**Tall standard-size digital servo for radio-controlled models**

**Who and why**
- Drivers and pilots of large model cars, boats and aircraft, whose steering and control surfaces overpower ordinary servos.
- They want a stronger servo that drops into the mount they already have.

**What it must do, at 6 V**
- Stall torque 3.1 N·m, drawing no more than 32 W.
- Turn 60° unloaded in 0.17 s or less.
- Hold a 4 kg load on a 20 mm arm lastingly, in air up to 40 °C.
- Travel at least 130° on command.
- Free play at the arm no more than 1.5°.

**What it must fit**
- Mounting plate with a cut-out of 41 × 20.5 mm and four M3 screws on a 48 × 10 mm pattern. The servo goes in from above with its lead attached.
- Servos stand side by side, so no part may be wider than 22.5 mm.
- Room below the plate: 35 mm. Room above it, to the top of the output spline: 20 mm.
- Customers' arms: 25-tooth spline, 5.9 mm, clamped by an M3 × 8 screw.
- Receiver: 4.8 to 6 V and a pulse signal, through the usual three-socket plug at 2.54 mm pitch.

**Other limits**
- Mass no more than 90 g.
- Must survive dust and splashes; no immersion.

**Business**
- 30,000 a year.
- Factory cost no more than €22, for a shop price near €70.
- We have moulding, sheet-metal, machining, gear-cutting and electronics departments. Outside suppliers cover castings, profiles, powder-metal parts, springs, rubber, heat treatment, coating and catalogue parts.

## Design

**Between torque and speed**

The motor comes first, because it sets the ratio. A body that passes a 20.5 mm cut-out leaves room for a motor about 17 mm across. A 17 × 20 mm coreless motor gives 14 mN·m at 5.3 A and turns at 19,500 rpm behind its drive bridge. With about 0.77 efficiency over several spur meshes, 3.1 N·m needs 3.1 / (0.014 × 0.77) = 288:1. The speed target allows up to about 330:1. I take 289:1, which gives 404°/s, or 60° in 0.15 s. The draw is 6 V × 5.3 A = 32 W.

Three stages would make fewer parts. With the last wheel held to about 4:1 by the width, the other two would need 8.5:1 each. At module 0.3 a 9-tooth pinion then wants a 76-tooth wheel, 23 mm across, which is wider than the servo may be. A 9-tooth pinion is also only 2.2 mm across its roots, so the second one would have less than 0.1 mm of wall round a 2 mm pin. Four stages it is: 9:53, 14:47 and 12:49 at module 0.3, then 12:43 at module 0.4. The largest wheel is 17.7 mm over its tips, in a body 20.2 mm wide.

**Folding the train onto two pins**

Laid out in a row, the four centre distances add up to 38.6 mm before any wheel radius is counted, too long for the 41 mm cut-out. So the train folds back and forth between two fixed pins. The first and third gears share the centre pin, 11 mm from the output. The second gear turns on an outer pin, which stands on a tower almost directly over the motor. The second wheel is a bell that drops over this tower. Output and motor axes end up 20.3 mm apart.

The motor stands upright below the gears. Lying down it would need a bevel or crown gear. Upright, with the circuit board beneath it, the servo reaches 31.8 mm below the plate, and the spline ends 17.4 mm above it.

The last mesh carries 3.1 N·m / 8.6 mm = 360 N. Over 4.5 mm of face at module 0.4 that is 200 N/mm², or roughly 600 MPa at the tooth root with a form factor near 3. Brass or plastic would fail, so the gears are case-hardening steel 16MnCr5. Only the motor pinion, with 10 N on its teeth, is brass. It needs no hardening, which helps the cost.

Each compound gear is a hobbed pinion whose end is ground to a toothed stub and pressed into a broached wheel. The teeth carry the torque and the press only holds the two together. A one-piece gear would need run-out for the hob between wheel and pinion, and there is no height for it. Pinions are shifted outward by 0.4 module and wheels inward, which strengthens the small teeth.

The pins are catalogue needle rollers, cheaper than anything we could grind. The centre pin is 2.5 mm and spans 11 mm between its bushes. The tooth force, 360 / cos 20° = 384 N, spread over 4.5 mm, bends it with 384 × (11/4 − 4.5/8) = 840 N·mm. Over a section modulus of 1.53 mm³ that is 550 MPa, and the third wheel's own load brings it near 600. Steel of 60 HRC, with a strength near 2000 MPa, takes that. Brass bushes spread the pin's load into the nylon. The worst is the one in the deck, at 200 N / (4 × 1.7 mm) = 29 MPa.

**Holding the output against the arm**

On a 20 mm arm, stall pulls the spline sideways with 155 N. I want ball bearings as far apart as the height allows. The upper one must pass over a 5.9 mm spline, so the bore is 6 mm: size 686, 13 × 3.5 mm in its open form. The lower one sits in a recess inside the output gear and runs on a post of the deck, which puts the bearing centres 9.7 mm apart. With the arm's pull taken at the top of the spline, the lower bearing gets 155 × 8.55/9.7 + 384 × 7.2/9.7 = 420 N and, with the arm turned the other way, the upper 390 N, against a static rating of 440 N.

The output gear combines teeth, bearing seats, spline and an end-stop tooth. The stop stands in the way of a hob, and at 30,000 a year a mould pays. So it is metal injection moulded, then tapped, hardened, and ground only on its two bearing seats.

The stop tooth meets buttresses in the top cover at ±90°. Stall torque gives about 410 N there on some 5.8 mm², or 70 MPa, which glass-filled nylon bears for an accident. The blow of a running rotor comes on top and must be worked out before release. In normal running the controller commands only ±75° and drives only back beyond 80°.

A potentiometer under the deck reads the output angle. A sprung acetal fork in the gear grips its 1.6 mm blade, so the measurement has no play.

**Heat, case and electrics**

At the lasting load of about 1.5 A the servo makes 1.5² × 1.13 Ω = 2.5 W of heat, most of it in the motor. A nylon case would keep it in, so the middle section is aluminium 6063 with a round seat for the motor. Milling it from solid wastes most of the block. An extruded profile already has the motor seat, wire room and screw channels, and needs only sawing, milling at its ends, boring and anodising.

The ends are PA6-GF30 mouldings. The top cover carries the ears, the upper bearing and two bushes. The deck between gears and motor holds the motor, the potentiometer and the lower ends of both pins. Four 1.8 × 33 mm thread-forming screws run from below through the bottom cover and the profile into the top cover.

Two O-rings of nitrile rubber should keep dust and splashes out of the gears. Without them the shaft would have only a 0.1 mm gap above an open bearing, and the top cover's joint would be open where the first gear's way in cuts the deck's rim on both long sides. A 6 × 1 mm ring sits in the cover just above the upper bearing and runs on the ground journal. It is squeezed by 0.2 mm, more than its section can vary. It presses on the shaft with some 13 N, so at a friction of 0.3 it drags with 13 × 0.3 × 3 = 12 N·mm, or 0.4% of the stall torque. A 34 × 0.6 mm ring, of the kind used in watch cases, is stretched round the deck's rim and squeezed to 0.4 mm between middle case and top cover. The cover lands on the deck's corners, so the screws can't crush this ring.

The board lies flat at the bottom, parts down except for a capacitor. Foam presses it onto a seat in the aluminium, and the motor's tabs are soldered straight into it. A shunt and a thermistor let the controller end a stall after 1 s, hold the mean current to 1.5 A and stop driving above 80 °C. Three short wires with a loop of slack run from the potentiometer to the board. The flat lead leaves through a bonded rubber grommet with its centre 3.15 mm above the base, so the servo can tilt into the cut-out. A rib in the bottom cover pinches the lead against the board.

**Building it**

Bushes, bearings' outer rings and wheels are pressed beforehand, and the shaft's O-ring goes into the top cover ahead of the bearing. The first gear slides sideways under the tower and the centre pin drops through it. Motor and potentiometer are screwed to the deck, and this unit goes down into the middle case. The larger O-ring is stretched round the deck's rim. Second gear, output gear and third gear follow from above, then grease and the top cover. These go on by hand, because the inner rings slide onto their seats and no fit is pushed home through the balls. Grommet, board and bottom cover come from below. For service, four screws free the top cover, and the output, second and third gears lift out. Replacing the first gear or the board means unsoldering the motor.

**Check against the brief**

- Stall torque: to be tested. I calculate 3.1 N·m with the shaft seal's drag taken off (3.115 − 0.012), with no margin; a little more friction in the teeth gives 3.0. The ratio must rise before release: 300:1 would add 4%.
- Draw: not shown. Motor and board take 31.9 W of the 32 W, so the current limit's tolerance must be worked out. Speed: 0.15 s for 60° in steady running, against 0.17 s; whether the rotor's run-up fits in the rest is still to be calculated.
- 4 kg on 20 mm at 40 °C: to be tested. It needs 0.8 N·m and about 1.5 A, which is all the controller allows lastingly. The case may warm by only 40 K before the 80 °C cut-off; that sum is still to be done, with the winding hot.
- Travel: met, 150° against 130°, with pulses of 800 to 2200 µs.
- Free play: to be tested. I estimate 1.0° against 1.5°, most of it from the thinned teeth and pin play that let the gears run free in moulded seats. The tolerance of the pin centres must be added.
- Cut-out and screw pattern: met, with a 40.3 × 20.2 mm body, tilted in lead end first, and 4.5 mm holes at 48.4 × 10 mm. Width: met, 20.2 mm of 22.5. Below the plate: met, 31.8 mm of 35. Above it: met, 17.4 mm of 20.
- Spline, arm screw, supply and plug: met, with 25 teeth on 5.9 mm, M3 thread 8.5 mm deep, 4.8 to 6 V and three sockets at 2.54 mm. At 4.8 V torque and speed are lower.
- Mass: met, 79 g of 90.
- Dust and splashes: to be tested before release. O-rings close the shaft, with 0.2 mm of squeeze, and the top cover's joint, with 0.6 − 0.4 = 0.2 mm, and the lead has its grommet. The bottom cover has only its lip, and the case screws only their heads, which makes the underside the weakest point outdoors. Seals in both places aren't in the model yet and must be added.
- Cost: not costed, so €22 isn't shown; parts and labour must be priced. The extruded profile, moulded output gear, catalogue pins and brass motor pinion serve it.

Still open is the lower bearing, within 5% of its static rating at stall. A stall on an arm shorter than about 17.6 mm would overload it; at 300:1 that limit rises to about 19.7 mm. Either it gets a higher rating or the buyer agrees to a shortest arm; neither is settled yet. Nothing holds the output once the supply is cut.

design.py (build123d, millimetres) builds the pieces and their assembly, and ends with product, the parts list, where each made piece names the folder of its shop programs. Its other words: bodies: what moves as one, the first standing still; joins: how the copies of a body hold; joints: a tree, each at 0 in the pose drawn; stops: copies that meet at the end of a range; couples: gears, screws, belts and cables; cables: drawn only; order: each copy with the way it comes from, and how far; show: about six seconds of the product at work; yearly: how many are made in a year; spec: the ratings, loads, sizes and flows of such a product; drives: what moves each axis; tools: tool points with their payload. Part 1 of 2:

FILE: design.py
"""Tall standard-size digital servo: coreless motor, four steel spur stages, aluminium middle case."""
import functools
import math

from build123d import *


# Case: the origin is the middle of the underside, +x runs from the lead to the motor
CASE_L, CASE_W, CASE_R = 40.3, 20.2, 1.2
LOW_SEAM, HIGH_SEAM, ROOF_Z = 4.0, 28.3, 43.9
DRAFT = 1.0
RIM, RECESS_R, SPIGOT_PLAY = 0.85, 1.7, 0.07  # rim round the recesses that locate deck and covers
RECESS_L, RECESS_W = CASE_L - 2 * RIM, CASE_W - 2 * RIM
SPIGOT_L, SPIGOT_W = RECESS_L - 2 * SPIGOT_PLAY, RECESS_W - 2 * SPIGOT_PLAY
SCREW_INSET, SCREW_D, SCREW_L, SCREW_CLEAR, SCREW_PILOT = 2.6, 1.8, 33.0, 2.0, 1.45  # case screws
SCREW_X, SCREW_Y = CASE_L / 2 - SCREW_INSET, CASE_W / 2 - SCREW_INSET
SIDES = (-1, 1)
CORNERS = [(i * SCREW_X, j * SCREW_Y) for i in SIDES for j in SIDES]
LEAD_IN = 0.3

# Ears: four open holes that take the screws of the standard 48 x 10 servo mount
EAR_Z, EAR_T, EAR_SPAN, EAR_W, EAR_R = 31.8, 2.2, 54.4, 19.4, 2.0
MOUNT_X, MOUNT_Y, MOUNT_D, MOUNT_SLOT = 48.4, 10.0, 4.5, 2.4
EAR_RIB_W, EAR_RIB_ROOT, EAR_RIB_TIP, EAR_RIB_DRAFT, EAR_BLEND = 1.2, 2.3, 0.6, 5, 12
EAR_EDGE, EAR_RIB_FOOT = 0.3, 0.25

# Gear train, in all 289:1; module, pinion teeth, wheel teeth, face width
STAGE_1 = (0.3, 9, 53, 1.0)
STAGE_2, STAGE_3, STAGE_4 = (0.3, 14, 47, 1.5), (0.3, 12, 49, 2.5), (0.4, 12, 43, 4.5)
PRESSURE_ANGLE, SHIFT = 20, 0.4  # pinions are shifted out and wheels in
BACKLASH, OUTPUT_BACKLASH = 0.05, 0.03  # only the wheels' teeth are thinned, enough for pins in moulded seats: the hobbed ones, and the moulded one of the output
END_PLAY, GEAR_GAP = 0.1, 0.4  # along the pins, and between wheels that pass each other


def centres(stage):
    return stage[0] * (stage[1] + stage[2]) / 2


def pinion_d(stage):
    return stage[0] * (stage[1] + 2 + 2 * SHIFT)


def wheel_d(stage):
    return stage[0] * (stage[2] + 2 - 2 * SHIFT)


def ratio(stage):
    return stage[2] / stage[1]


OUT_X = -9.8
CENTRE_X = OUT_X + centres(STAGE_4)
OUTER_X = CENTRE_X + centres(STAGE_2)
MOTOR_X = CENTRE_X + centres(STAGE_1)

# Gear pins: ISO 3096 needle rollers, 0 to 0.01 under size; the centre pin is bent with 600 MPa at stall
CENTRE_PIN_D, CENTRE_PIN_L, OUTER_PIN_D, OUTER_PIN_L, PIN_EDGE = 2.5, 15.8, 2.0, 9.8, 0.2
PIN_PLAY = 0.03
# Brass bushes, in which the pins are a push fit: pin, outside, length
DECK_BUSH, COVER_BUSH, OUTER_BUSH = (CENTRE_PIN_D, 4.0, 1.7), (CENTRE_PIN_D, 4.0, 3.0), (OUTER_PIN_D, 3.0, 2.0)
BUSH_PLAY, BUSH_PRESS, BUSH_FLANGE, BUSH_FLANGE_T = 0.01, 0.03, 0.4, 0.2

# Compound gears: the pinion's teeth are ground down to a stub that is pressed into the broached wheel: stub, pilot hole, length
STUB_1, STUB_2, STUB_3 = (4.5, 4.0, STAGE_1[3]), (3.9, 3.4, 2.0), (5.2, 4.5, STAGE_3[3])  # the pilot holes keep the wheels clear of the stubs' root fillets
STUB_PRESS, STUB_FLANK_PLAY, EDGE = 0.01, 0.02, 0.1  # only the tips grip, and close the bore by 0.006; the flanks go in free
PINION_0_L, PINION_1_L, PINION_2_L, PINION_3_L = 2.0, 3.2, 5.0, 7.5
COLLAR_D, COLLAR_H = 3.6, 0.3  # the first pinion ends in a plain thrust collar, which keeps its teeth clear of the output wheel's
HUB_D, HUB_ROOM_D, HUB_TOP_T = 10.5, 8.0, 1.8  # the second wheel is a bell over the pin tower

# Levels of the train
DECK_T, DECK_Z = 2.5, 27.5
DECK_UNDER = DECK_Z - DECK_T
GEAR_1_Z = DECK_Z + BUSH_FLANGE_T + END_PLAY
WHEEL_2_Z = GEAR_1_Z + STAGE_1[3] + GEAR_GAP
PINION_3_Z = GEAR_1_Z + PINION_1_L + END_PLAY
TRAIN_TOP = PINION_3_Z + PINION_3_L
WHEEL_3_Z = TRAIN_TOP - STAGE_3[3]
PINION_2_Z = TRAIN_TOP - PINION_2_L
WHEEL_2_H = PINION_2_Z + STUB_2[2] - WHEEL_2_Z
OUTPUT_Z = WHEEL_3_Z - GEAR_GAP - STAGE_4[3]
PINION_0_Z = GEAR_1_Z + STAGE_1[3] + GEAR_GAP - PINION_0_L
COVER_BUSH_Z = TRAIN_TOP + END_PLAY + BUSH_FLANGE_T
CENTRE_PIN_Z = DECK_Z - DECK_BUSH[2]
OUTER_PIN_Z = COVER_BUSH_Z + OUTER_BUSH[2] - GEAR_GAP - OUTER_PIN_L

# Output: standard 25-tooth servo spline of 5.9 with an M3 thread
SPLINE_TOP, SPLINE_L, SPLINE_D, SPLINE_ROOT_D, SPLINE_TEETH, SPLINE_LAND = 49.2, 5.4, 5.9, 5.3, 25, 0.14
SPLINE_CHAMFER = 0.4
ARM_SCREW_D, ARM_SCREW_L, ARM_SCREW_OUT = 3.0, 8.0, 4.6
ARM_THREAD_L, ARM_DRILL_D, ARM_DRILL_L = ARM_SCREW_L + 0.5, 2.5, 9.5  # the screw goes right home, so it clamps any arm
# Open 686 bearings above and below bear 440 N standing; a stall on a 20 mm arm puts 420 N on the lower and 390 N on the upper
BEARING_BORE, BEARING_D, BEARING_W, RING_T = 6.0, 13.0, 3.5, 0.85
UPPER_BEARING_Z, SHAFT_D, SHAFT_FILLET = COVER_BUSH_Z, 6.6, 0.4
LOWER_BEARING_Z, OUTPUT_HUB_D = WHEEL_2_Z, 15.2  # the lower bearing sits in a hub that passes over the first wheel
# The outer rings are pressed in beforehand and the inner rings slide on, so that no fit is pushed home through the balls
RECESS_PRESS, SEAT_PRESS, JOURNAL_PLAY, POST_PLAY = 0.01, 0.04, 0.008, 0.02
JOURNAL_D, POST_D, RING_RECESS_D = BEARING_BORE - JOURNAL_PLAY, BEARING_BORE - POST_PLAY, BEARING_D - RECESS_PRESS
RELIEF_D, RELIEF_H = 11.0, 0.2  # keeps the floor of each bearing's recess off the inner ring
JOURNAL_Z, UPPER_SEAT_Z, UPPER_SEAT_TOP = UPPER_BEARING_Z - END_PLAY, 39.8, UPPER_BEARING_Z + BEARING_W

# Seals, drawn as the closed case squeezes them: an O-ring 6 x 1 on the journal above the upper bearing, and one of 34 x 0.6 round the deck's rim
SHAFT_SEAL_D, SHAFT_SEAL_H, SHAFT_SEAL_R, SHAFT_SEAL_TOP = 7.6, 1.08, 0.3, UPPER_SEAT_TOP + 1.3
CASE_SEAL_W, CASE_SEAL_H = 0.7, 0.4
CASE_TOP = HIGH_SEAM - CASE_SEAL_H  # the top cover lands on the deck's corner pads, not on the middle case

# Drive insert: a sprung fork in a pocket of the output gear, which grips the potentiometer's blade without play
KEY_Z, KEY_W, KEY_H = LOWER_BEARING_Z + BEARING_W + RELIEF_H, 1.6, 2.7
POCKET_L, POCKET_W, POCKET_H, POCKET_R, INSERT_PRESS = 3.4, 3.8, 4.2, 0.2, 0.04
INSERT_L, INSERT_BACK, JAW_T, JAW_GAP, JAW_LAND, JAW_GRIP = 3.0, 1.2, 0.8, 0.05, 0.5, 0.04
GATE_ROOM_D, GATE_ROOM_H = 2.0, 0.6  # a well in the pocket's floor takes the vestige of the insert's gate

# End stops: a tooth on the output wheel, three pitches wide, meets two buttresses in the top cover with 70 MPa of plain pressure at stall torque
TRAVEL, STOP_ANGLE, STOP_TOP_R, STOP_CLEAR, STOP_ROOT_R = 90, 3 * 360 / STAGE_4[2], 8.5, 0.25, 0.4
BUTTRESS = [(0, 6.4), (3.0, 6.4), (8.5, 8.9), (8.5, 11), (0, 11)]  # in plan, from the output's axis
BUTTRESS_Z = OUTPUT_Z + STAGE_4[3] + 2 * END_PLAY

# Top cover above the ears: height, lead end, motor end, half width, corner radius
HOOD = [(EAR_Z, -CASE_L / 2, CASE_L / 2, CASE_W / 2, 4.0), (34.5, -20.05, 20.05, 10.02, 4.0), (37.0, -19.85, 19.95, 9.88, 4.0),
        (40.5, -18.8, 19.85, 9.4, 3.7), (ROOF_Z, -16.8, 19.7, 8.4, 3.2)]
ROOF_R = 1.6
BOSS_D, BOSS_H, BOSS_EDGE, SHAFT_HOLE_D = 11.9, 1.0, 0.25, 6.2
TICK_ANGLE, TICK_L, TICK_W, TICK_H = 14, 1.2, 0.4, 0.15
LABEL_X, LABEL_L, LABEL_W, LABEL_R, LABEL_T, LABEL_GAP, LABEL_DEPTH = 3.5, 13.2, 9.4, 1.0, 0.2, 0.2, 0.3
STEP_X, STEP_FOOT_X, STEP_FOOT_Z, STEP_FOOT_R, NOSE_Z, NOSE_EDGE = 11.7, 12.7, 41.3, 0.6, 40.2, 0.4
PAD_X, PAD_Y, PAD_L, PAD_W, PAD_R, PAD_Z, PAD_SLOPE, PAD_TAPER, PAD_EDGE = 16.2, 8.6, 8.2, 9.0, 3.0, 41.8, 9, 15, 0.5
WAVE_X, WAVE_PITCH, WAVE_COUNT, WAVE_W, WAVE_BOW, WAVE_T, WAVE_H = 17.0, 0.9, 3, 5.2, 0.5, 0.45, 0.15
# Room in the top cover, in the same terms
ROOM = [(HIGH_SEAM, -RECESS_L / 2, RECESS_L / 2, RECESS_W / 2, RECESS_R), (37.0, -18.85, 18.85, 8.9, 3.0), (42.4, -16.4, 18.2, 7.5, 2.5)]
SCREW_BOSS_R, BEARING_BOSS_D, BUSH_WALL, WEB_T, ROOM_STEP_X, NOSE_WALL, WHEEL_CLEAR = 2.0, 15.8, 1.4, 1.2, 10.6, 1.3, 0.2

# Motor: 17 mm coreless, pilot 6, two M1.6 holes on a 10 mm circle
MOTOR_D, MOTOR_L, MOTOR_PILOT_D, MOTOR_PILOT_H, MOTOR_SHAFT_D, MOTOR_PCD = 17.0, 20.0, 6.0, 1.0, 1.5, 10.0
MOTOR_SCREW_D, MOTOR_SCREW_L, MOTOR_THREAD_L, MOTOR_SCREW_CLEAR = 1.6, 5.0, 3.2, 1.8
CUP_D, CUP_T, CUP_TOP, CUP_L, AIR_GAP = 14.4, 0.7, 4.0, 13.0, 0.2
TAB_W, TAB_T, TAB_L, TAB_Y, TAB_HOLE_D = 1.2, 0.3, 2.5, 6.0, 1.5
MOTOR_TIP_D, PINION_0_BORE = 1.2, 1.15  # the shaft's end is stepped down and knurled, and the pinion stops on the step

# Potentiometer
POT_W, POT_H, POT_BUSH_D, POT_BUSH_H, POT_SHAFT_D = 10.0, 4.5, 5.0, 1.5, 3.0
POT_LUG_Y, POT_LUG_D, POT_LUG_T, POT_SCREW_D, POT_SCREW_L, POT_SCREW_PILOT = 6.8, 3.4, 0.8, 1.6, 4.0, 1.3
POT_TAG_X, POT_TAG_PITCH, POT_TAG_L = -3.6, 2.4, 2.0

# Gear deck
DECK_RIM_Z, DECK_RIM_T, DECK_PAD_W = HIGH_SEAM + 1.0, 0.9, 4.0
TOWER_D, TOWER_CAP_D, TOWER_ROOM_D, TOWER_HOLE_D = 6.4, 4.2, 4.4, OUTER_PIN_D - 0.02
PEDESTAL_D, PEDESTAL_Z, SHOULDER_D, POT_BOSS_D, POST_HOLE_D = 10.6, LOWER_BEARING_Z - GEAR_GAP, 7.4, 3.6, 3.1
LANE_W = wheel_d(STAGE_1) + 2 * WHEEL_CLEAR

# Middle case
WALL, WEB, CHANNEL_D, CHANNEL_SLIT, CHANNEL_WALL, INNER_R = 1.2, 1.2, 2.4, 1.4, 1.8, 0.6
SEAT_D, SEAT_RAW_D = 17.1, 16.6
LOW_RECESS, WEB_RELIEF_W, WEB_RELIEF_H = 0.8, 14.0, 0.8  # the floor of the lower recess is the board's seat; the web is cut back from its tracks
BOARD_SEAT_Z = LOW_SEAM + LOW_RECESS

# Board: its parts face the bottom cover and only the capacitor stands up in the case
BOARD_X0, BOARD_X1, BOARD_W, BOARD_T, BOARD_NOTCH_R, BOARD_PLAY = -16.9, 18.1, 16.2, 1.0, 2.2, 0.1
BOARD_UNDER = BOARD_SEAT_Z - BOARD_T
LEAD_PAD_X, WIRE_PITCH, LEAD_HOLE_D = -11.0, 2.0, 1.0
POT_PAD_X, POT_PAD_Y, POT_PAD_PITCH, POT_HOLE_D = OUT_X + POT_TAG_X, 5.3, 1.6, 0.7  # y is the board's own, which lies upside down

# Bottom cover
BOTTOM_EDGE_R = 0.6
FLOOR_T, LIP_T, HEAD_ROOM_D, HEAD_ROOM_H, LEDGE_R, LEDGE_Z = 1.2, 0.9, 3.6, 1.7, 3.0, BOARD_UNDER - BOARD_PLAY
CLAMP_X, CLAMP_L, CLAMP_W, CLAMP_BITE = -15.5, 1.4, 5.2, 0.2  # rib that pinches the lead against the board
FOAM_X, FOAM_L, FOAM_W, FOAM_T, FOAM_R = 2.5, 12.0, 14.0, 2.4, 1.5  # the board's parts squeeze the pad by a third, and it presses the board onto its seat

# Lead: three wires of 22 AWG side by side; it leaves low enough for the servo to tilt into a cut-out of 41 x 20.5
WIRE_D, POT_WIRE_D = 1.3, 0.8
LEAD_Z = BOARD_UNDER - WIRE_D / 2
POT_BEND, POT_LOOP = 2.8, 12.5  # loop in the potentiometer's wires
NOTCH_W, NOTCH_H, NECK_L = 6.0, 2 * (BOARD_SEAT_Z - LEAD_Z), RIM + SPIGOT_PLAY + LIP_T
GROMMET_FLANGE, GROMMET_IN, SNOUT_L, SNOUT_WALL, GROMMET_SQUEEZE = 0.8, 1.1, 2.0, 0.85, 0.2
PLUG_L, PLUG_W, PLUG_T, PLUG_KEY, PLUG_PITCH, PLUG_SOCKET = 14.0, 7.9, 2.7, 0.6, 2.54, 1.0  # JR servo plug
LEAD_WAY = [(-36, 1.5, 4, 168), (-47, 4, 4, 172), (-59, 5, 3, 176), (-71, 5.8, 1.5, 175), (-83, 7.5, 0.7, 166), (-93, 11.5, 0.7, 149),
            (-102, 18.5, 0.7, 142), (-120, 28, 0.7, 172), (-137, 12, 0.7, 270), (-122, -3, 0.7, 355)]
PLUG_X, PLUG_Y, PLUG_HEADING = -100, -4, 0

ON_BASE = (Align.CENTER, Align.CENTER, Align.MIN)
UNDER = (Align.CENTER, Align.CENTER, Align.MAX)
FLIP = (180, 0, 0)


def level(z):
    return Plane.XY.offset(z)


def polar(r, angle):
    return Vector(r * math.cos(angle), r * math.sin(angle))


def edges_at(part, z):
    return [e for e in part.edges() if abs(e.bounding_box().min.Z - z) + abs(e.bounding_box().max.Z - z) < 1e-3]


def round_edge(part, z, d, x=0.0, y=0.0):
    return [e for e in edges_at(part, z) if e.geom_type == GeomType.CIRCLE and abs(2 * e.radius - d) < 0.05 and (e.arc_center - Vector(x, y, z)).length < 0.01]


def half_tooth(r, module, teeth, shift, thinned):
    """Half the angle that an involute tooth spans at radius r."""
    alpha = math.radians(PRESSURE_ANGLE)
    here = math.acos(min(1.0, module * teeth / 2 * math.cos(alpha) / r))
    width = module * (math.pi / 2 + 2 * shift * math.tan(alpha)) - thinned
    return width / (module * teeth) + math.tan(alpha) - alpha - math.tan(here) + here


def toothed(module, teeth, shift, thinned, tip_d=None, root_d=None):
    """An involute outline with one tooth on +x and rounded roots; tip_d and root_d cut it short."""
    pitch = module * teeth / 2
    tip = tip_d / 2 if tip_d else pitch + module * (1 + shift)
    root = root_d / 2 if root_d else pitch - module * (1.25 - shift)
    foot = root if root_d else root + 0.2 * module
    radii = [foot + (tip - foot) * k / 5 for k in range(6)]
    spans = [half_tooth(r, module, teeth, shift, thinned) for r in radii]
    step, edges = 2 * math.pi / teeth, []
    for k in range(teeth):
        rise = [polar(r, k * step - s) for r, s in zip(radii, spans)]
        fall = [polar(r, k * step + s) for r, s in zip(radii, spans)][::-1]
        edges += [Edge.make_spline(rise), Edge.make_three_point_arc(rise[-1], polar(tip, k * step), fall[0]), Edge.make_spline(fall),
                  Edge.make_three_point_arc(fall[-1], polar(root, (k + 0.5) * step), polar(foot, (k + 1) * step - spans[0]))]
    return Face(Wire(edges))


def pinion_outline(stage):
    return toothed(stage[0], stage[1], SHIFT, 0)


def socket_outline(stage, stub):
    """The broached hole that takes a pinion's stub."""
    return toothed(stage[0], stage[1], SHIFT, -STUB_FLANK_PLAY, stub[0], stub[1])


def socket_mouth(stub, z):
    """The half section of the countersink that leads a stub into a wheel's face at z."""
    mouth_d = stub[0] + EDGE
    return turned([(0, z), (mouth_d, z), (0, z - mouth_d / 2)])


def wheel_outline(stage, thinned=BACKLASH):
    return toothed(stage[0], stage[2], -SHIFT, thinned)


def spline_outline():
    """The serrations of the output, with a land at tip and root."""
    step, corners = 2 * math.pi / SPLINE_TEETH, []
    for k in range(SPLINE_TEETH):
        for middle, d in ((k, SPLINE_D), (k + 0.5, SPLINE_ROOT_D)):
            corners += [polar(d / 2, middle * step + side * SPLINE_LAND / d) for side in SIDES]
    return Face(Wire.make_polygon(corners))


def turned(points):
    """A half section through (diameter, z) points, ready to revolve."""
    return Face(Wire.make_polygon([(d / 2, 0, z) for d, z in points]))


def plan(z, x0, x1, half_width, r):
    """A rounded rectangle at height z."""
    with BuildSketch(level(z), mode=Mode.PRIVATE) as outline:
        with Locations(((x0 + x1) / 2, 0)):
            RectangleRounded(x1 - x0, 2 * half_width, r)
    return outline.sketch.face()


def drafted(d, z0, z1, x=0.0, y=0.0, draft=DRAFT):
    """A moulded round, d across at z0, that narrows toward z1."""
    way = Plane((x, y, z0), z_dir=(0, 0, math.copysign(1, z1 - z0)))
    return Solid.make_cone(d / 2, d / 2 - abs(z1 - z0) * math.tan(math.radians(draft)), abs(z1 - z0), way)


@functools.cache
def nose_cut():
    """What the step and the slope take off the motor end of the top cover; two oval pads stay."""
    run, far = CASE_L / 2 - STEP_FOOT_X, CASE_L / 2 + 2
    with BuildPart() as pad:
        with BuildSketch(Plane((PAD_X, PAD_Y, PAD_Z), x_dir=(1, 0, -math.tan(math.radians(PAD_SLOPE))), z_dir=(math.tan(math.radians(PAD_SLOPE)), 0, 1))):
            RectangleRounded(PAD_L, PAD_W, PAD_R)
        extrude(amount=-3, taper=-PAD_TAPER)
        fillet(pad.faces().sort_by(Axis.Z)[-1].edges(), PAD_EDGE)
    with BuildPart() as cut:
        with BuildSketch(Plane.XZ) as side:
            Polygon((2 * STEP_X - STEP_FOOT_X, 2 * ROOF_Z - STEP_FOOT_Z), (STEP_FOOT_X, STEP_FOOT_Z),
                    (far, STEP_FOOT_Z + (NOSE_Z - STEP_FOOT_Z) * (far - STEP_FOOT_X) / run), (far, 2 * ROOF_Z - STEP_FOOT_Z), align=None)
            fillet(side.vertices().sort_by(Axis.X)[1], STEP_FOOT_R)
        extrude(amount=CASE_W, both=True)
        add([pad.part, pad.part.mirror(Plane.XZ)], mode=Mode.SUBTRACT)
    return cut.part


def ear_rib():
    """The sloping rib between the holes of an ear."""
    foot = EAR_Z + EAR_T / 2
    with BuildPart() as rib:
        for x, rise in ((CASE_L / 2 - 0.5, EAR_RIB_ROOT), (EAR_SPAN / 2 - EAR_EDGE - 0.1, EAR_RIB_TIP)):
            with BuildSketch(Plane.YZ.offset(x)) as section:
                height = EAR_T / 2 + rise
                with Locations((0, foot)):
                    Trapezoid(EAR_RIB_W + 2 * height * math.tan(math.radians(EAR_RIB_DRAFT)), height, 90 - EAR_RIB_DRAFT, align=(Align.CENTER, Align.MIN))
                fillet(section.vertices().group_by(Axis.Y)[-1], NOSE_EDGE)
        loft(ruled=True)
    return rib.part


def ears():
    """Both ears as one plate, with open holes, rounded upper edges and a blended rib between the holes."""
    rib, top = ear_rib(), EAR_Z + EAR_T
    with BuildPart() as plate:
        extrude(plan(EAR_Z, -EAR_SPAN / 2, EAR_SPAN / 2, EAR_W / 2, EAR_R), amount=EAR_T, taper=DRAFT)
        add([drafted(MOUNT_D + 0.1, top, EAR_Z, i * MOUNT_X / 2, j * MOUNT_Y / 2) for i in SIDES for j in SIDES], mode=Mode.SUBTRACT)
        with BuildSketch(level(EAR_Z)):
            with GridLocations(EAR_SPAN, MOUNT_Y, 2, 2):
                Rectangle(EAR_SPAN - MOUNT_X, MOUNT_SLOT)
        extrude(amount=EAR_T, mode=Mode.SUBTRACT)
        fillet(edges_at(plate, top), EAR_EDGE)
        add([rib, rib.mirror(Plane.YZ)])
        fillet([e for e in edges_at(plate, top) if EAR_RIB_W / 2 < abs(e.center().Y) < EAR_RIB_W], EAR_RIB_FOOT)
    return plate.part


@functools.cache
def cover_skin():
    """The outside of the top cover as one solid."""
    nose, plate, slope = nose_cut(), ears(), (NOSE_Z - STEP_FOOT_Z) / (CASE_L / 2 - STEP_FOOT_X)
    with BuildPart() as skin:
        loft([plan(*row) for row in HOOD])
        fillet(skin.faces().sort_by(Axis.Z)[-1].edges(), ROOF_R)
        add(nose, mode=Mode.SUBTRACT)
        fillet(skin.edges(Select.NEW), NOSE_EDGE)
        # Skirt under the ears; its corners lean in to the ears' sides
        for amount, taper in ((HIGH_SEAM - EAR_Z, DRAFT * 0.6), (EAR_T, EAR_BLEND)):
            extrude(plan(EAR_Z, -CASE_L / 2, CASE_L / 2, CASE_W / 2, CASE_R), amount=amount, taper=taper)
        add(plate)
        # Boss round the output, with a pair of ticks on each side
        add(drafted(BOSS_D, ROOF_Z - BOSS_H, ROOF_Z + BOSS_H, OUT_X))
        fillet(skin.faces().sort_by(Axis.Z)[-1].edges(), BOSS_EDGE)
        with BuildSketch(level(ROOF_Z + TICK_H)):
            with Locations((OUT_X, 0)):
                for lean in SIDES:
                    with PolarLocations(BOSS_D / 2, 2, 90 + lean * TICK_ANGLE):
                        Rectangle(2 * TICK_L, TICK_W)
        extrude(amount=-BOSS_H)
        # Recess for the label
        with BuildSketch(level(ROOF_Z)):
            with Locations((LABEL_X, 0)):
                RectangleRounded(LABEL_L + 2 * LABEL_GAP, LABEL_W + 2 * LABEL_GAP, LABEL_R + LABEL_GAP)
        extrude(amount=-LABEL_DEPTH, mode=Mode.SUBTRACT)
        # Three bowed ribs on the slope
        with BuildSketch(Plane((WAVE_X, 0, STEP_FOOT_Z + slope * (WAVE_X - STEP_FOOT_X)), x_dir=(1, 0, slope), z_dir=(-slope, 0, 1))):
            bow = Edge.make_three_point_arc((-WAVE_BOW, -WAVE_W / 2), (0, 0), (-WAVE_BOW, WAVE_W / 2))
            with Locations(*[(k * WAVE_PITCH, 0) for k in range(WAVE_COUNT)]):
                SlotArc(bow, WAVE_T)
        extrude(amount=WAVE_H, both=True)
    return skin.part


def stop_section(gap):
    """The half section of the output's stop tooth above its wheel, with a gap round it; it ends below the ground journal and slopes away under the bearing."""
    face, top = OUTPUT_Z + STAGE_4[3], JOURNAL_Z + gap
    return turned([(BEARING_BORE, face), (wheel_d(STAGE_4) + 2 * gap, face), (2 * (STOP_TOP_R + gap), top), (BEARING_D + 2 * WHEEL_CLEAR - 4 * gap, top)])


def stop_sector(section, angle):
    """A half section swept through an angle, evenly to both sides of -x."""
    return Solid.revolve(section.rotate(Axis.Z, 180 - angle / 2), angle, Axis.Z)


def stop_way():
    """The room that the stop tooth sweeps; its ends are the faces of the stops, with rounded roots."""
    with BuildPart() as way:
        add(stop_sector(stop_section(STOP_CLEAR), 2 * TRAVEL + STOP_ANGLE))
        ends = way.edges().filter_by(GeomType.LINE)
        fillet([e for e in ends if e.center().Z > BUTTRESS_Z and math.hypot(e.center().X, e.center().Y) > BEARING_D / 2], STOP_ROOT_R)
    return Pos(OUT_X, 0) * way.part


@functools.cache
def cover_room():
    """The room in the top cover, round its bosses, webs and stops."""
    ceiling, way, bushes = ROOM[-1][0] + 1, stop_way(), ((CENTRE_X, COVER_BUSH), (OUTER_X, OUTER_BUSH))
    with BuildPart() as room:
        loft([plan(*row) for row in ROOM], ruled=True)
        # Screw bosses that run into the corners, scalloped round the output wheel
        with BuildSketch(level(DECK_RIM_Z)):
            with GridLocations(2 * (SCREW_X + SCREW_BOSS_R), 2 * (SCREW_Y + SCREW_BOSS_R), 2, 2):
                RectangleRounded(4 * SCREW_BOSS_R, 4 * SCREW_BOSS_R, SCREW_BOSS_R)
        extrude(amount=ceiling - DECK_RIM_Z, taper=-DRAFT, mode=Mode.SUBTRACT)
        add(drafted(wheel_d(STAGE_4) + 2 * WHEEL_CLEAR + 0.2, HIGH_SEAM, BUTTRESS_Z, OUT_X, draft=DRAFT * 0.7))
        # Lower ceiling under the slope
        with BuildSketch(Plane.XZ):
            Polygon((ROOM_STEP_X - 0.3, ceiling), (ROOM_STEP_X, UPPER_SEAT_Z), (STEP_FOOT_X + 2, UPPER_SEAT_Z), (CASE_L / 2, NOSE_Z - NOSE_WALL), (CASE_L / 2, ceiling), align=None)
        extrude(amount=CASE_W, both=True, mode=Mode.SUBTRACT)
        # Bosses for the upper bearing and the pin bushes, tied to the walls and to each other by webs
        add(drafted(BEARING_BOSS_D, ceiling, UPPER_SEAT_Z, OUT_X), mode=Mode.SUBTRACT)
        add([drafted(bush[1] + 2 * BUSH_WALL, ceiling, COVER_BUSH_Z, x) for x, bush in bushes], mode=Mode.SUBTRACT)
        for length, width, x in ((CASE_L, 2 * CASE_W, OUT_X + BEARING_D / 4 - CASE_L / 2), (OUTER_X - OUT_X, WEB_T, (OUTER_X + OUT_X) / 2), (WEB_T, CASE_W, CENTRE_X)):
            with BuildSketch(level(UPPER_SEAT_Z)):
                with Locations((x, 0)):
                    Rectangle(length, width)
            extrude(amount=ceiling - UPPER_SEAT_Z, taper=-DRAFT, mode=Mode.SUBTRACT)
        # Buttresses that grow out of roof and side walls, and end the way of the stop tooth
        with BuildSketch(level(BUTTRESS_Z)):
            with Locations((OUT_X, 0)):
                Polygon(*BUTTRESS, align=None)
            mirror(about=Plane.XZ)
        extrude(amount=ceiling - BUTTRESS_Z, dir=(0, 0, 1), taper=-DRAFT * 0.7, mode=Mode.SUBTRACT)
        add(way)
        # Bearing seat with a lead-in; its shoulder faces the outer ring only
        seat_d, top = BEARING_D - SEAT_PRESS, UPPER_SEAT_TOP
        seat = turned([(0, BUTTRESS_Z), (seat_d + LEAD_IN + EDGE, BUTTRESS_Z), (seat_d + LEAD_IN, UPPER_SEAT_Z), (seat_d, UPPER_SEAT_Z + LEAD_IN), (seat_d, top),
                       (RELIEF_D, top), (RELIEF_D, top + RELIEF_H), (SHAFT_SEAL_D + LEAD_IN, top + RELIEF_H), (SHAFT_SEAL_D, top + RELIEF_H + LEAD_IN / 2),
                       (SHAFT_SEAL_D, SHAFT_SEAL_TOP), (0, SHAFT_SEAL_TOP)])  # the shaft's seal sits above the bearing
        revolve(Pos(OUT_X, 0) * seat, Axis((OUT_X, 0, 0), (0, 0, 1)))
        # Seats of the bushes and pilot holes of the case screws
        for x, (_, d, length) in bushes:
            revolve(Pos(x, 0, COVER_BUSH_Z) * blind_hole(d - BUSH_PRESS, length, 0.15), Axis((x, 0, 0), (0, 0, 1)))
        for x, y in CORNERS:
            revolve(Pos(x, y, DECK_RIM_Z) * blind_hole(SCREW_PILOT, HEAD_ROOM_H + SCREW_L + 0.7 - DECK_RIM_Z, LEAD_IN), Axis((x, y, 0), (0, 0, 1)))
    return room.part


def blind_hole(d, depth, lead_in):
    """The half section of a blind hole with a chamfered mouth at z = 0; a negative depth runs downward."""
    return turned([(0, 0), (d + 2 * lead_in, 0), (d, math.copysign(lead_in, depth)), (d, depth), (0, depth)])


def make_top_cover():
    skin, room = cover_skin(), cover_room()
    with BuildPart() as cover:
        add(skin)
        add(room, mode=Mode.SUBTRACT)
        with Locations((OUT_X, 0, ROOF_Z + BOSS_H)):
            Hole(SHAFT_HOLE_D / 2, ROOF_Z + BOSS_H - UPPER_SEAT_TOP)
    return cover.part


def case_section(seat_d):
    """The extruded section: a round motor seat, a room for the electrics and four open screw channels."""
    with BuildSketch(mode=Mode.PRIVATE) as room:
        Rectangle(CASE_L - 2 * WALL, CASE_W - 2 * WALL)
        with Locations((MOTOR_X, 0)):
            Circle(MOTOR_D / 2 + WEB, mode=Mode.SUBTRACT)
        with Locations((MOTOR_X - MOTOR_D / 4 - 1, 0)):
            Rectangle(CASE_L, CASE_W, align=(Align.MIN, Align.CENTER), mode=Mode.SUBTRACT)
        reach = CHANNEL_D / 2 + CHANNEL_WALL
        with Locations(*[(-SCREW_X - reach, j * (SCREW_Y + reach)) for j in SIDES]):
            RectangleRounded(4 * reach, 4 * reach, reach, mode=Mode.SUBTRACT)
        fillet(room.vertices().group_by(Axis.X)[-1], INNER_R - 0.2)
    with BuildSketch(mode=Mode.PRIVATE) as section:
        RectangleRounded(CASE_L, CASE_W, CASE_R)
        add(room.sketch, mode=Mode.SUBTRACT)
        with Locations((MOTOR_X, 0)):
            Circle(seat_d / 2, mode=Mode.SUBTRACT)
        for x, y in CORNERS:
            inward = math.degrees(math.atan2(-y, (MOTOR_X if x > 0 else OUT_X) - x))
            with Locations(Location((x, y), inward)):
                Circle(CHANNEL_D / 2, mode=Mode.SUBTRACT)
                Rectangle(2 * CHANNEL_D, CHANNEL_SLIT, align=(Align.MIN, Align.CENTER), mode=Mode.SUBTRACT)
    return section.sketch.face()


def make_middle_case():
    height, section = CASE_TOP - LOW_SEAM, case_section(SEAT_D)
    with BuildPart() as case:
        extrude(section, amount=height, dir=(0, 0, 1))
        # Recesses for the deck, and for the board and the bottom cover's lip
        for z, depth in ((height, DECK_UNDER - CASE_TOP), (0, LOW_RECESS)):
            extrude(plan(z, -RECESS_L / 2, RECESS_L / 2, RECESS_W / 2, RECESS_R), amount=depth, mode=Mode.SUBTRACT)
        # The web is cut back, so that the board bears on its edges and corners only
        with Locations((0, 0, LOW_RECESS)):
            Box(2 * MOTOR_X, WEB_RELIEF_W, WEB_RELIEF_H, align=ON_BASE, mode=Mode.SUBTRACT)
        # Notch for the grommet
        with Locations((-CASE_L / 2, 0, 0)):
            Box(2 * WALL, NOTCH_W, LOW_RECESS, align=ON_BASE, mode=Mode.SUBTRACT)
    return case.part


def grommet_notch():
    """The way of the grommet's neck through the bottom cover's wall."""
    with BuildPart() as notch:
        extrude(plan(BOARD_SEAT_Z, -CASE_L / 2 - NECK_L, BOARD_X0, NOTCH_W / 2 + 0.05, LEAD_IN), amount=-NOTCH_H, taper=DRAFT)
    return notch.part


def make_bottom_cover():
    lip_top, notch = BOARD_SEAT_Z, grommet_notch()
    with BuildPart() as cover:
        extrude(plan(LOW_SEAM, -CASE_L / 2, CASE_L / 2, CASE_W / 2, CASE_R), amount=-LOW_SEAM, taper=DRAFT)
        fillet(edges_at(cover, 0), BOTTOM_EDGE_R)
        # Lip that enters the middle case
        extrude(plan(LOW_SEAM, -SPIGOT_L / 2, SPIGOT_L / 2, SPIGOT_W / 2, RECESS_R), amount=LOW_RECESS, taper=DRAFT)
        chamfer(edges_at(cover, lip_top), LEAD_IN)
        # The room leaves a pillar round each screw, and on it a ledge that shuts the board in
        for top, bottom, r in ((lip_top, LEDGE_Z, SCREW_BOSS_R), (LEDGE_Z, FLOOR_T, LEDGE_R)):
            wall = LIP_T + (lip_top - top) * math.tan(math.radians(DRAFT))
            with BuildSketch(level(top)):
                Rectangle(SPIGOT_L - 2 * wall, SPIGOT_W - 2 * wall)
                with GridLocations(2 * (SCREW_X + r), 2 * (SCREW_Y + r), 2, 2):
                    RectangleRounded(4 * r, 4 * r, r, mode=Mode.SUBTRACT)
            extrude(amount=bottom - top, taper=DRAFT, mode=Mode.SUBTRACT)
        # Rib that pinches the lead
        extrude(plan(FLOOR_T, CLAMP_X - CLAMP_L / 2, CLAMP_X + CLAMP_L / 2, CLAMP_W / 2, LEAD_IN), amount=LEAD_Z - WIRE_D / 2 + CLAMP_BITE - FLOOR_T, taper=DRAFT)
        # Notch for the grommet, and sunk holes for the case screws
        add(notch, mode=Mode.SUBTRACT)
        with Locations(*[Location((x, y, 0), FLIP) for x, y in CORNERS]):
            CounterBoreHole(SCREW_CLEAR / 2, HEAD_ROOM_D / 2, HEAD_ROOM_H)
    return cover.part


def deck_window():
    """The room for the motor's pinion, which also lets the mould form the underside of the tower."""
    with BuildPart() as window:
        with BuildSketch(level(DECK_UNDER)):
            SlotCenterPoint(((OUTER_X + MOTOR_X) / 2, 0), (MOTOR_X, 0), TOWER_ROOM_D)
        extrude(amount=WHEEL_2_Z + 0.3 - DECK_UNDER, taper=DRAFT / 2)
    return window.part


def make_gear_deck():
    """Carries motor, potentiometer, lower bearing and both pins."""
    window, tower_top = deck_window(), PINION_2_Z - END_PLAY
    post_foot, post_top = LOWER_BEARING_Z, LOWER_BEARING_Z + BEARING_W
    with BuildPart() as deck:
        extrude(plan(DECK_UNDER, -SPIGOT_L / 2, SPIGOT_L / 2, SPIGOT_W / 2, RECESS_R), amount=DECK_RIM_Z - DECK_UNDER)
        chamfer(edges_at(deck, DECK_UNDER) + edges_at(deck, DECK_RIM_Z), LEAD_IN)
        # The rim and its corner pads locate the top cover
        with BuildSketch(level(DECK_Z)):
            Rectangle(SPIGOT_L - 2 * DECK_RIM_T, SPIGOT_W - 2 * DECK_RIM_T)
            with GridLocations(SPIGOT_L, SPIGOT_W, 2, 2):
                RectangleRounded(2 * DECK_PAD_W, 2 * DECK_PAD_W, DECK_PAD_W / 4, mode=Mode.SUBTRACT)
        extrude(amount=DECK_RIM_Z - DECK_Z, mode=Mode.SUBTRACT)
        # Pedestal of the lower bearing, bosses for the potentiometer's screws, and the pin tower
        add([drafted(PEDESTAL_D, DECK_Z, PEDESTAL_Z, OUT_X), drafted(SHOULDER_D, PEDESTAL_Z, post_foot, OUT_X),
             drafted(TOWER_D, DECK_Z, tower_top, MOTOR_X), *[drafted(POT_BOSS_D, DECK_Z, PEDESTAL_Z, OUT_X, j * POT_LUG_Y) for j in SIDES]])
        # Lane along which the first gear slides in under the tower
        with BuildSketch(level(DECK_Z)):
            with Locations((CENTRE_X, 0)):
                Rectangle(LANE_W, 2 * CASE_W)
        extrude(amount=tower_top - DECK_Z, taper=-DRAFT * 0.7, mode=Mode.SUBTRACT)
        # The post in the lower bearing is fully round, and overhangs the lane
        post = turned([(0, post_foot), (POST_D, post_foot), (POST_D, post_top - LEAD_IN), (POST_D - 2 * LEAD_IN, post_top), (0, post_top)])
        revolve(Pos(OUT_X, 0) * post, Axis((OUT_X, 0, 0), (0, 0, 1)))
        add(drafted(TOWER_CAP_D, WHEEL_2_Z, tower_top, OUTER_X))
        add(window, mode=Mode.SUBTRACT)
        add(drafted(POST_HOLE_D + 0.2, DECK_UNDER, post_top, OUT_X, draft=DRAFT * 0.6), mode=Mode.SUBTRACT)
        # Seats of pilots, bush, pin and screws
        holes = [(OUT_X, 0, DECK_UNDER, POT_BUSH_D + 0.05, POT_BUSH_H + 0.1, LEAD_IN), (MOTOR_X, 0, DECK_UNDER, MOTOR_PILOT_D + 0.03, MOTOR_PILOT_H + 0.1, LEAD_IN),
                 (CENTRE_X, 0, DECK_Z, DECK_BUSH[1] - BUSH_PRESS, -DECK_BUSH[2], 0.15), (OUTER_X, 0, tower_top, TOWER_HOLE_D, OUTER_PIN_Z - tower_top, 0.15),
                 *[(OUT_X, j * POT_LUG_Y, DECK_UNDER, POT_SCREW_PILOT, PEDESTAL_Z - DECK_UNDER, 0.2) for j in SIDES]]
        for x, y, z, d, depth, lead_in in holes:
            revolve(Pos(x, y, z) * blind_hole(d, depth, lead_in), Axis((x, y, 0), (0, 0, 1)), mode=Mode.SUBTRACT)
        with Locations(*[(x, y, DECK_RIM_Z) for x, y in CORNERS]):
            Hole(SCREW_CLEAR / 2)
        with Locations(*[(MOTOR_X, j * MOTOR_PCD / 2, DECK_Z) for j in SIDES]):
            Hole(MOTOR_SCREW_CLEAR / 2)
    return deck.part


def output_blank(stock):
    """The output gear without its thread, with stock on its two bearing seats."""
    face, top, tip_d = STAGE_4[3], SPLINE_TOP - OUTPUT_Z, wheel_d(STAGE_4)
    journal_d, journal_z, journal_top, recess_d = JOURNAL_D + 2 * stock, JOURNAL_Z - OUTPUT_Z, top - SPLINE_L, RING_RECESS_D - 2 * stock
    hub_z, key_z = LOWER_BEARING_Z - OUTPUT_Z, KEY_Z - OUTPUT_Z
    with BuildPart() as gear:
        extrude(Pos(0, 0, top) * spline_outline(), amount=SPLINE_L, dir=(0, 0, -1))
        revolve(turned([(0, 0), (SPLINE_D + 1, 0), (SPLINE_D + 1, top - SPLINE_CHAMFER - 0.5), (SPLINE_D - 2 * SPLINE_CHAMFER, top), (0, top)]), mode=Mode.INTERSECT)
        # Wheel and shaft with the journal of the upper bearing
        extrude(wheel_outline(STAGE_4, OUTPUT_BACKLASH), amount=face)
        revolve(turned([(0, face), (SHAFT_D, face), (SHAFT_D, journal_z), (journal_d, journal_z), (journal_d, journal_top - LEAD_IN), (SPLINE_D + 0.02, journal_top), (0, journal_top)]))
        fillet(round_edge(gear, face, SHAFT_D), SHAFT_FILLET)
        # The stop tooth stands on a solid part of the rim, which never meets the pinion
        add(stop_sector(turned([(OUTPUT_HUB_D, 0), (tip_d, 0), (tip_d, face), (OUTPUT_HUB_D, face)]), STOP_ANGLE))
        add(stop_sector(Pos(0, 0, -OUTPUT_Z) * stop_section(0), STOP_ANGLE))
        # Hub with the recess for the lower bearing, and the pocket of the drive insert
        revolve(turned([(0, hub_z), (OUTPUT_HUB_D, hub_z), (OUTPUT_HUB_D, 0), (0, 0)]))
        revolve(turned([(0, hub_z), (RING_RECESS_D + LEAD_IN, hub_z), (recess_d, hub_z + LEAD_IN), (recess_d, hub_z + BEARING_W),
                        (RELIEF_D, hub_z + BEARING_W), (RELIEF_D, key_z), (0, key_z)]), mode=Mode.SUBTRACT)
        pocket = plan(key_z, -POCKET_L / 2, POCKET_L / 2, POCKET_W / 2, POCKET_R)
        extrude(pocket, amount=POCKET_H, mode=Mode.SUBTRACT)
        add(drafted(GATE_ROOM_D, key_z + POCKET_H, key_z + POCKET_H + GATE_ROOM_H), mode=Mode.SUBTRACT)
        chamfer([e for e in edges_at(gear, key_z) if e.length < 2 * POCKET_W], LEAD_IN)
    return gear.part


def make_output_gear():
    blank, top = output_blank(0), SPLINE_TOP - OUTPUT_Z
    with BuildPart() as gear:
        add(blank)
        # M3 for the arm screw
        revolve(turned([(0, top), (ARM_SCREW_D + 0.4, top), (ARM_SCREW_D, top - 0.2), (ARM_SCREW_D, top - ARM_THREAD_L), (ARM_DRILL_D, top - ARM_THREAD_L),
                        (ARM_DRILL_D, top - ARM_DRILL_L), (0, top - ARM_DRILL_L - 0.3 * ARM_DRILL_D)]), mode=Mode.SUBTRACT)
    return gear.part


def make_drive_insert():
    """The back is pressed into the pocket; each jaw is bent aside by the blade and grips it with 2 N, enough for three times the wiper's drag. The jaws' tips are z = 0."""
    back, root, grip = (POCKET_W + INSERT_PRESS) / 2, POCKET_H - INSERT_BACK, KEY_W / 2 - JAW_GRIP
    inside, land = KEY_W / 2 + JAW_GAP, LEAD_IN + JAW_LAND
    with BuildPart() as insert:
        with BuildSketch(Plane.YZ):
            Polygon((0, root), (inside, root), (inside, land + EDGE), (grip, land), (grip, LEAD_IN), (grip + LEAD_IN, 0), (inside + JAW_T, 0), (inside + JAW_T, root),
                    (back, root), (back, POCKET_H - LEAD_IN), (back - LEAD_IN / 2, POCKET_H), (0, POCKET_H), align=None)
            mirror(about=Plane.YZ)
        extrude(amount=INSERT_L / 2, both=True)
    return insert.part


def stub_pinion(stage, length, stub, pin_d):
    """A pinion whose lower end is ground down to a toothed stub with a lead-in."""
    press_d, stub_l, bore_d = stub[0] + STUB_PRESS, stub[2], pin_d + PIN_PLAY
    with BuildPart() as pinion:
        extrude(pinion_outline(stage), amount=length)
        revolve(turned([(bore_d, EDGE), (bore_d + 2 * EDGE, 0), (press_d - 2 * EDGE, 0), (press_d, LEAD_IN), (press_d, stub_l),
                        (2 * press_d, stub_l), (2 * press_d, length), (bore_d, length)]), mode=Mode.INTERSECT)
    return pinion.part


def make_first_pinion():
    blank = stub_pinion(STAGE_2, PINION_1_L, STUB_1, CENTRE_PIN_D)
    with BuildPart() as pinion:
        add(blank)
        with BuildSketch(level(PINION_1_L)):
            Circle(pinion_d(STAGE_2))
            Circle(COLLAR_D / 2, mode=Mode.SUBTRACT)
        extrude(amount=-COLLAR_H, mode=Mode.SUBTRACT)
    return pinion.part


def make_second_pinion():
    return stub_pinion(STAGE_3, PINION_2_L, STUB_2, OUTER_PIN_D)


def make_third_pinion():
    return stub_pinion(STAGE_4, PINION_3_L, STUB_3, CENTRE_PIN_D)


def make_motor_pinion():
    with BuildPart() as pinion:
        extrude(pinion_outline(STAGE_1), amount=PINION_0_L)
        Hole(PINION_0_BORE / 2)
    return pinion.part


def flat_wheel(stage, mate, stub):
    with BuildPart() as wheel:
        extrude(wheel_outline(stage), amount=stage[3])
        extrude(socket_outline(mate, stub), amount=stage[3], mode=Mode.SUBTRACT)
        revolve(socket_mouth(stub, stage[3]), mode=Mode.SUBTRACT)
    return wheel.part


def make_first_wheel():
    return flat_wheel(STAGE_1, STAGE_2, STUB_1)


def make_second_wheel():
    with BuildPart() as wheel:
        extrude(wheel_outline(STAGE_2), amount=STAGE_2[3])
        Cylinder(HUB_D / 2, WHEEL_2_H, align=ON_BASE)
        chamfer(edges_at(wheel, WHEEL_2_H), LEAD_IN)
        Cylinder(HUB_ROOM_D / 2, WHEEL_2_H - HUB_TOP_T, align=ON_BASE, mode=Mode.SUBTRACT)
        extrude(socket_outline(STAGE_3, STUB_2), amount=WHEEL_2_H, mode=Mode.SUBTRACT)
        revolve(socket_mouth(STUB_2, WHEEL_2_H), mode=Mode.SUBTRACT)
    return wheel.part


def make_third_wheel():
    return flat_wheel(STAGE_3, STAGE_4, STUB_3)


def needle_roller(d, length):
    with BuildPart() as pin:
        Cylinder(d / 2, length, align=ON_BASE)
        chamfer(pin.edges().filter_by(GeomType.CIRCLE), PIN_EDGE)
    return pin.part


def make_centre_pin():
    return needle_roller(CENTRE_PIN_D, CENTRE_PIN_L)


def make_outer_pin():
    return needle_roller(OUTER_PIN_D, OUTER_PIN_L)


def flanged_bush(pin_d, d, length):
    bore_d, flange_d = pin_d + BUSH_PLAY, d + 2 * BUSH_FLANGE
    with BuildPart() as bush:  # the body is knurled and the flange is the gear's thrust face
        revolve(turned([(bore_d, -length), (d - 2 * EDGE, -length), (d, EDGE - length), (d, 0), (flange_d, 0),
                        (flange_d, BUSH_FLANGE_T), (bore_d + 3 * EDGE, BUSH_FLANGE_T), (bore_d, BUSH_FLANGE_T - 1.5 * EDGE)]))
    return bush.part


def make_pin_bush():
    return flanged_bush(*DECK_BUSH)


def make_cover_bush():
    return flanged_bush(*COVER_BUSH)


def make_outer_bush():
    return flanged_bush(*OUTER_BUSH)


def make_inner_ring():
    with BuildPart() as ring:
        Cylinder(BEARING_BORE / 2 + RING_T, BEARING_W, align=ON_BASE)
        Hole(BEARING_BORE / 2)
    return ring.part


def make_outer_ring():
    inside, land = BEARING_BORE + 2 * RING_T + 0.1, BEARING_D - 2 * RING_T
    with BuildPart() as ring:  # balls and cage are one solid with the ring
        revolve(turned([(inside, 0.15), (land, 0.15), (land, 0), (BEARING_D - 0.2, 0), (BEARING_D, 0.1), (BEARING_D, BEARING_W - 0.1), (BEARING_D - 0.2, BEARING_W),
                        (land, BEARING_W), (land, BEARING_W - 0.15), (inside, BEARING_W - 0.15)]))
    return ring.part


def rotor_section(gap):
    """Shaft and cup winding of the motor, with a gap all round."""
    low, step, shaft = -CUP_TOP - CUP_L, PINION_0_Z - DECK_UNDER, MOTOR_SHAFT_D + gap / 5
    return turned([(0, low - 2 - gap), (shaft, low - 2 - gap), (shaft, low - gap), (CUP_D + 2 * gap, low - gap), (CUP_D + 2 * gap, gap - CUP_TOP),
                   (CUP_D - 2 * (CUP_T + gap), gap - CUP_TOP), (CUP_D - 2 * (CUP_T + gap), low + CUP_T + gap), (shaft, low + CUP_T + gap),
                   (shaft, step), (MOTOR_TIP_D, step), (MOTOR_TIP_D, step + PINION_0_L), (0, step + PINION_0_L)])


def make_motor():
    with BuildPart() as motor:  # can, magnet and brush cap; the mounting face is z = 0
        Cylinder(MOTOR_D / 2, MOTOR_L, align=UNDER)
        chamfer(motor.edges().filter_by(GeomType.CIRCLE), LEAD_IN)
        Cylinder(MOTOR_PILOT_D / 2, MOTOR_PILOT_H, align=ON_BASE)
        revolve(rotor_section(AIR_GAP), mode=Mode.SUBTRACT)
        with Locations(*[(0, j * MOTOR_PCD / 2, 0) for j in SIDES]):
            Hole(MOTOR_SCREW_D / 2, MOTOR_THREAD_L)
        with Locations(*[(0, j * TAB_Y, -MOTOR_L) for j in SIDES]):
            Box(TAB_W, TAB_T, TAB_L, align=UNDER)
    return motor.part


def make_motor_rotor():
    with BuildPart() as rotor:
        revolve(rotor_section(0))
    return rotor.part


def make_potentiometer():
    with BuildPart() as pot:  # the mounting face is z = 0
        with BuildSketch():
            RectangleRounded(POT_W, POT_W, 1)
        extrude(amount=-POT_H)
        with BuildSketch():
            SlotCenterToCenter(2 * POT_LUG_Y, POT_LUG_D, rotation=90)
            with GridLocations(0, 2 * POT_LUG_Y, 1, 2):
                Circle(POT_SCREW_D / 2 + 0.1, mode=Mode.SUBTRACT)
        extrude(amount=-POT_LUG_T)
        Cylinder(POT_BUSH_D / 2, POT_BUSH_H, align=ON_BASE)
        with Locations((0, 0, POT_BUSH_H)):
            Hole(POT_SHAFT_D / 2 + 0.02, POT_H)
        with Locations(*[(POT_TAG_X, k * POT_TAG_PITCH, -POT_H) for k in (-1, 0, 1)]):
            Box(TAB_T, TAB_W, POT_TAG_L, align=UNDER)
    return pot.part


def make_potentiometer_shaft():
    blade_z = KEY_Z - DECK_UNDER
    with BuildPart() as shaft:
        with BuildSketch(level(POT_BUSH_H - POT_H + 0.05)):
            Circle(POT_SHAFT_D / 2)
        extrude(amount=blade_z + KEY_H - 0.05 - POT_BUSH_H + POT_H)
        with Locations(*[(0, j * (KEY_W + POT_SHAFT_D) / 2, blade_z - LEAD_IN) for j in SIDES]):
            Box(2 * POT_SHAFT_D, POT_SHAFT_D, 2 * KEY_H, align=ON_BASE, mode=Mode.SUBTRACT)
        chamfer(edges_at(shaft, blade_z + KEY_H), LEAD_IN)
    return shaft.part

def make_control_board():
    with BuildPart() as board:
        with BuildSketch():
            with Locations(((BOARD_X0 + BOARD_X1) / 2, 0)):
                Rectangle(BOARD_X1 - BOARD_X0, BOARD_W)
            with GridLocations(2 * (SCREW_X + BOARD_NOTCH_R), 2 * (SCREW_Y + BOARD_NOTCH_R), 2, 2):
                RectangleRounded(4 * BOARD_NOTCH_R, 4 * BOARD_NOTCH_R, BOARD_NOTCH_R, mode=Mode.SUBTRACT)
            for x, y, pitch, d in ((LEAD_PAD_X, 0, WIRE_PITCH, LEAD_HOLE_D), (POT_PAD_X, POT_PAD_Y, POT_PAD_PITCH, POT_HOLE_D)):
                with Locations(*[(x, y + k * pitch) for k in (-1, 0, 1)]):
                    Circle(d / 2, mode=Mode.SUBTRACT)
            with Locations(*[(MOTOR_X, j * TAB_Y) for j in SIDES]):
                Circle(TAB_HOLE_D / 2, mode=Mode.SUBTRACT)
        extrude(amount=BOARD_T)
    return board.part


def make_insulating_pad():
    with BuildPart() as pad:
        with BuildSketch():
            RectangleRounded(FOAM_L, FOAM_W, FOAM_R)
        extrude(amount=FOAM_T)
    return pad.part


def make_label():
    with BuildPart() as label:
        with BuildSketch():
            RectangleRounded(LABEL_L, LABEL_W, LABEL_R)
        extrude(amount=LABEL_T)
    return label.part


def make_grommet():
    """It is bonded to the lead, and its flange takes a pull to the bottom cover's wall. The origin is where the lead crosses the outside of the case."""
    height = NOTCH_H + 2 * GROMMET_SQUEEZE
    with BuildPart() as grommet:
        # The neck is larger than its notch, so that the closed case squeezes it onto the lead
        with BuildSketch(Plane.YZ):
            Rectangle(NOTCH_W + GROMMET_SQUEEZE, height)
        extrude(amount=NECK_L)
        with BuildSketch(Plane.YZ.offset(NECK_L)):
            Rectangle(NOTCH_W + 2 * GROMMET_FLANGE, height)
        extrude(amount=GROMMET_IN)
        with BuildSketch(Plane.YZ):
            SlotCenterToCenter(2 * WIRE_D, WIRE_D + 2 * SNOUT_WALL)
        extrude(amount=-SNOUT_L)
        with BuildSketch(Plane.YZ):
            SlotCenterToCenter(2 * WIRE_D, WIRE_D)
        extrude(amount=SNOUT_L + NECK_L, both=True, mode=Mode.SUBTRACT)
    return grommet.part


def make_shaft_seal():
    inside_d = JOURNAL_D + PIN_PLAY  # drawn just clear of the turning shaft
    with BuildPart() as seal:
        with BuildSketch(Plane.XZ):
            with Locations(((SHAFT_SEAL_D + inside_d) / 4, 0)):
                RectangleRounded((SHAFT_SEAL_D - inside_d) / 2, SHAFT_SEAL_H, SHAFT_SEAL_R)
        revolve(axis=Axis.Z)
    return seal.part


def make_case_seal():
    with BuildPart() as seal:
        extrude(plan(0, -RECESS_L / 2 - CASE_SEAL_W, RECESS_L / 2 + CASE_SEAL_W, RECESS_W / 2 + CASE_SEAL_W, RECESS_R + CASE_SEAL_W), amount=CASE_SEAL_H)
        extrude(plan(0, -RECESS_L / 2, RECESS_L / 2, RECESS_W / 2, RECESS_R), amount=CASE_SEAL_H, mode=Mode.SUBTRACT)
    return seal.part


def make_plug():
    with BuildPart() as plug:  # two bevelled edges key it; the wires enter at x = 0
        Box(PLUG_L, PLUG_W, PLUG_T, align=(Align.MIN, Align.CENTER, Align.MIN))
        chamfer(plug.edges().filter_by(Axis.X).group_by(Axis.Z)[-1], PLUG_KEY)
        with Locations(*[(PLUG_L, k * PLUG_PITCH, PLUG_T / 2) for k in (-1, 0, 1)]):
            Box(PLUG_L, PLUG_SOCKET, PLUG_SOCKET, mode=Mode.SUBTRACT)
        with Locations(*[(PLUG_L * 0.6, k * PLUG_PITCH, PLUG_T) for k in (-1, 0, 1)]):
            Box(PLUG_L / 4, PLUG_SOCKET * 1.4, PLUG_KEY, mode=Mode.SUBTRACT)
    return plug.part


def pan_screw(d, length, head_d, head_h, point):
    """A pan head screw with a cross recess; point is the length of its tapered tip."""
    with BuildPart() as screw:
        tip_d = d - 2 * point if point < d / 4 else d / 5
        revolve(turned([(0, -length), (tip_d, -length), (d, point - length), (d, 0), (head_d, 0), (head_d, head_h), (0, head_h)]))
        fillet(edges_at(screw, head_h), head_h / 2)
        with Locations((0, 0, head_h)):
            for turn in (0, 90):
                Box(head_d * 0.55, d / 4, head_h * 1.2, rotation=(0, 0, turn), mode=Mode.SUBTRACT)
    return screw.part


def make_case_screw():
    return pan_screw(SCREW_D, SCREW_L, 3.4, 1.49, 1.44)


def make_motor_screw():
    return pan_screw(MOTOR_SCREW_D, MOTOR_SCREW_L, 3.2, 1.3, 0.19)


def make_potentiometer_screw():
    return pan_screw(POT_SCREW_D, POT_SCREW_L, 3.0, 1.33, 1.28)


def make_arm_screw():
    head_d, rim, head_h, crown_d, key = 5.7, 0.25, 1.65, 2.6, 2.0  # ISO 7380 M3
    with BuildPart() as screw:
        with BuildSketch(Plane.XZ):
            with BuildLine():
                Polyline((crown_d / 2, head_h), (0, head_h), (0, -ARM_SCREW_L), (ARM_SCREW_D / 2 - 0.35, -ARM_SCREW_L), (ARM_SCREW_D / 2, 0.35 - ARM_SCREW_L),
                         (ARM_SCREW_D / 2, 0), (head_d / 2, 0), (head_d / 2, rim))
                RadiusArc((head_d / 2, rim), (crown_d / 2, head_h), -3.2)
            make_face()
        revolve(axis=Axis.Z)
        with BuildSketch(level(head_h)):
            RegularPolygon(key / 2, 6, major_radius=False)
        extrude(amount=-1.2, mode=Mode.SUBTRACT)
    return screw.part


def meshed(turn, teeth, mate_teeth, way):
    """The turn at which a gear's mate, which lies in the direction way, shows a gap to its tooth."""
    return (way + 180 + 180 / mate_teeth - (turn - way) * teeth / mate_teeth) % 360


GEAR_3_TURN = meshed(0, STAGE_4[2], STAGE_4[1], 0)
GEAR_2_TURN = meshed(GEAR_3_TURN, STAGE_3[2], STAGE_3[1], 0)
GEAR_1_TURN = meshed(GEAR_2_TURN, STAGE_2[2], STAGE_2[1], 180)
ROTOR_TURN = meshed(GEAR_1_TURN, STAGE_1[2], STAGE_1[1], 0)

if __name__ == "__main__":
    case_screw, motor_screw, pot_screw = make_case_screw(), make_motor_screw(), make_potentiometer_screw()
    inner_ring, outer_ring = make_inner_ring(), make_outer_ring()
    assembly = Compound(children=[
        Location((0, 0, LOW_SEAM)) * make_middle_case(),  # Middle case-1
        Location((0, 0, 0)) * make_top_cover(),  # Top cover-1
        Location((0, 0, 0)) * make_bottom_cover(),  # Bottom cover-1
        Location((0, 0, 0)) * make_gear_deck(),  # Gear deck-1
        Location((LABEL_X, 0, ROOF_Z - LABEL_DEPTH)) * make_label(),  # Label-1
        Location((OUT_X, 0, OUTPUT_Z)) * make_output_gear(),  # Output gear-1
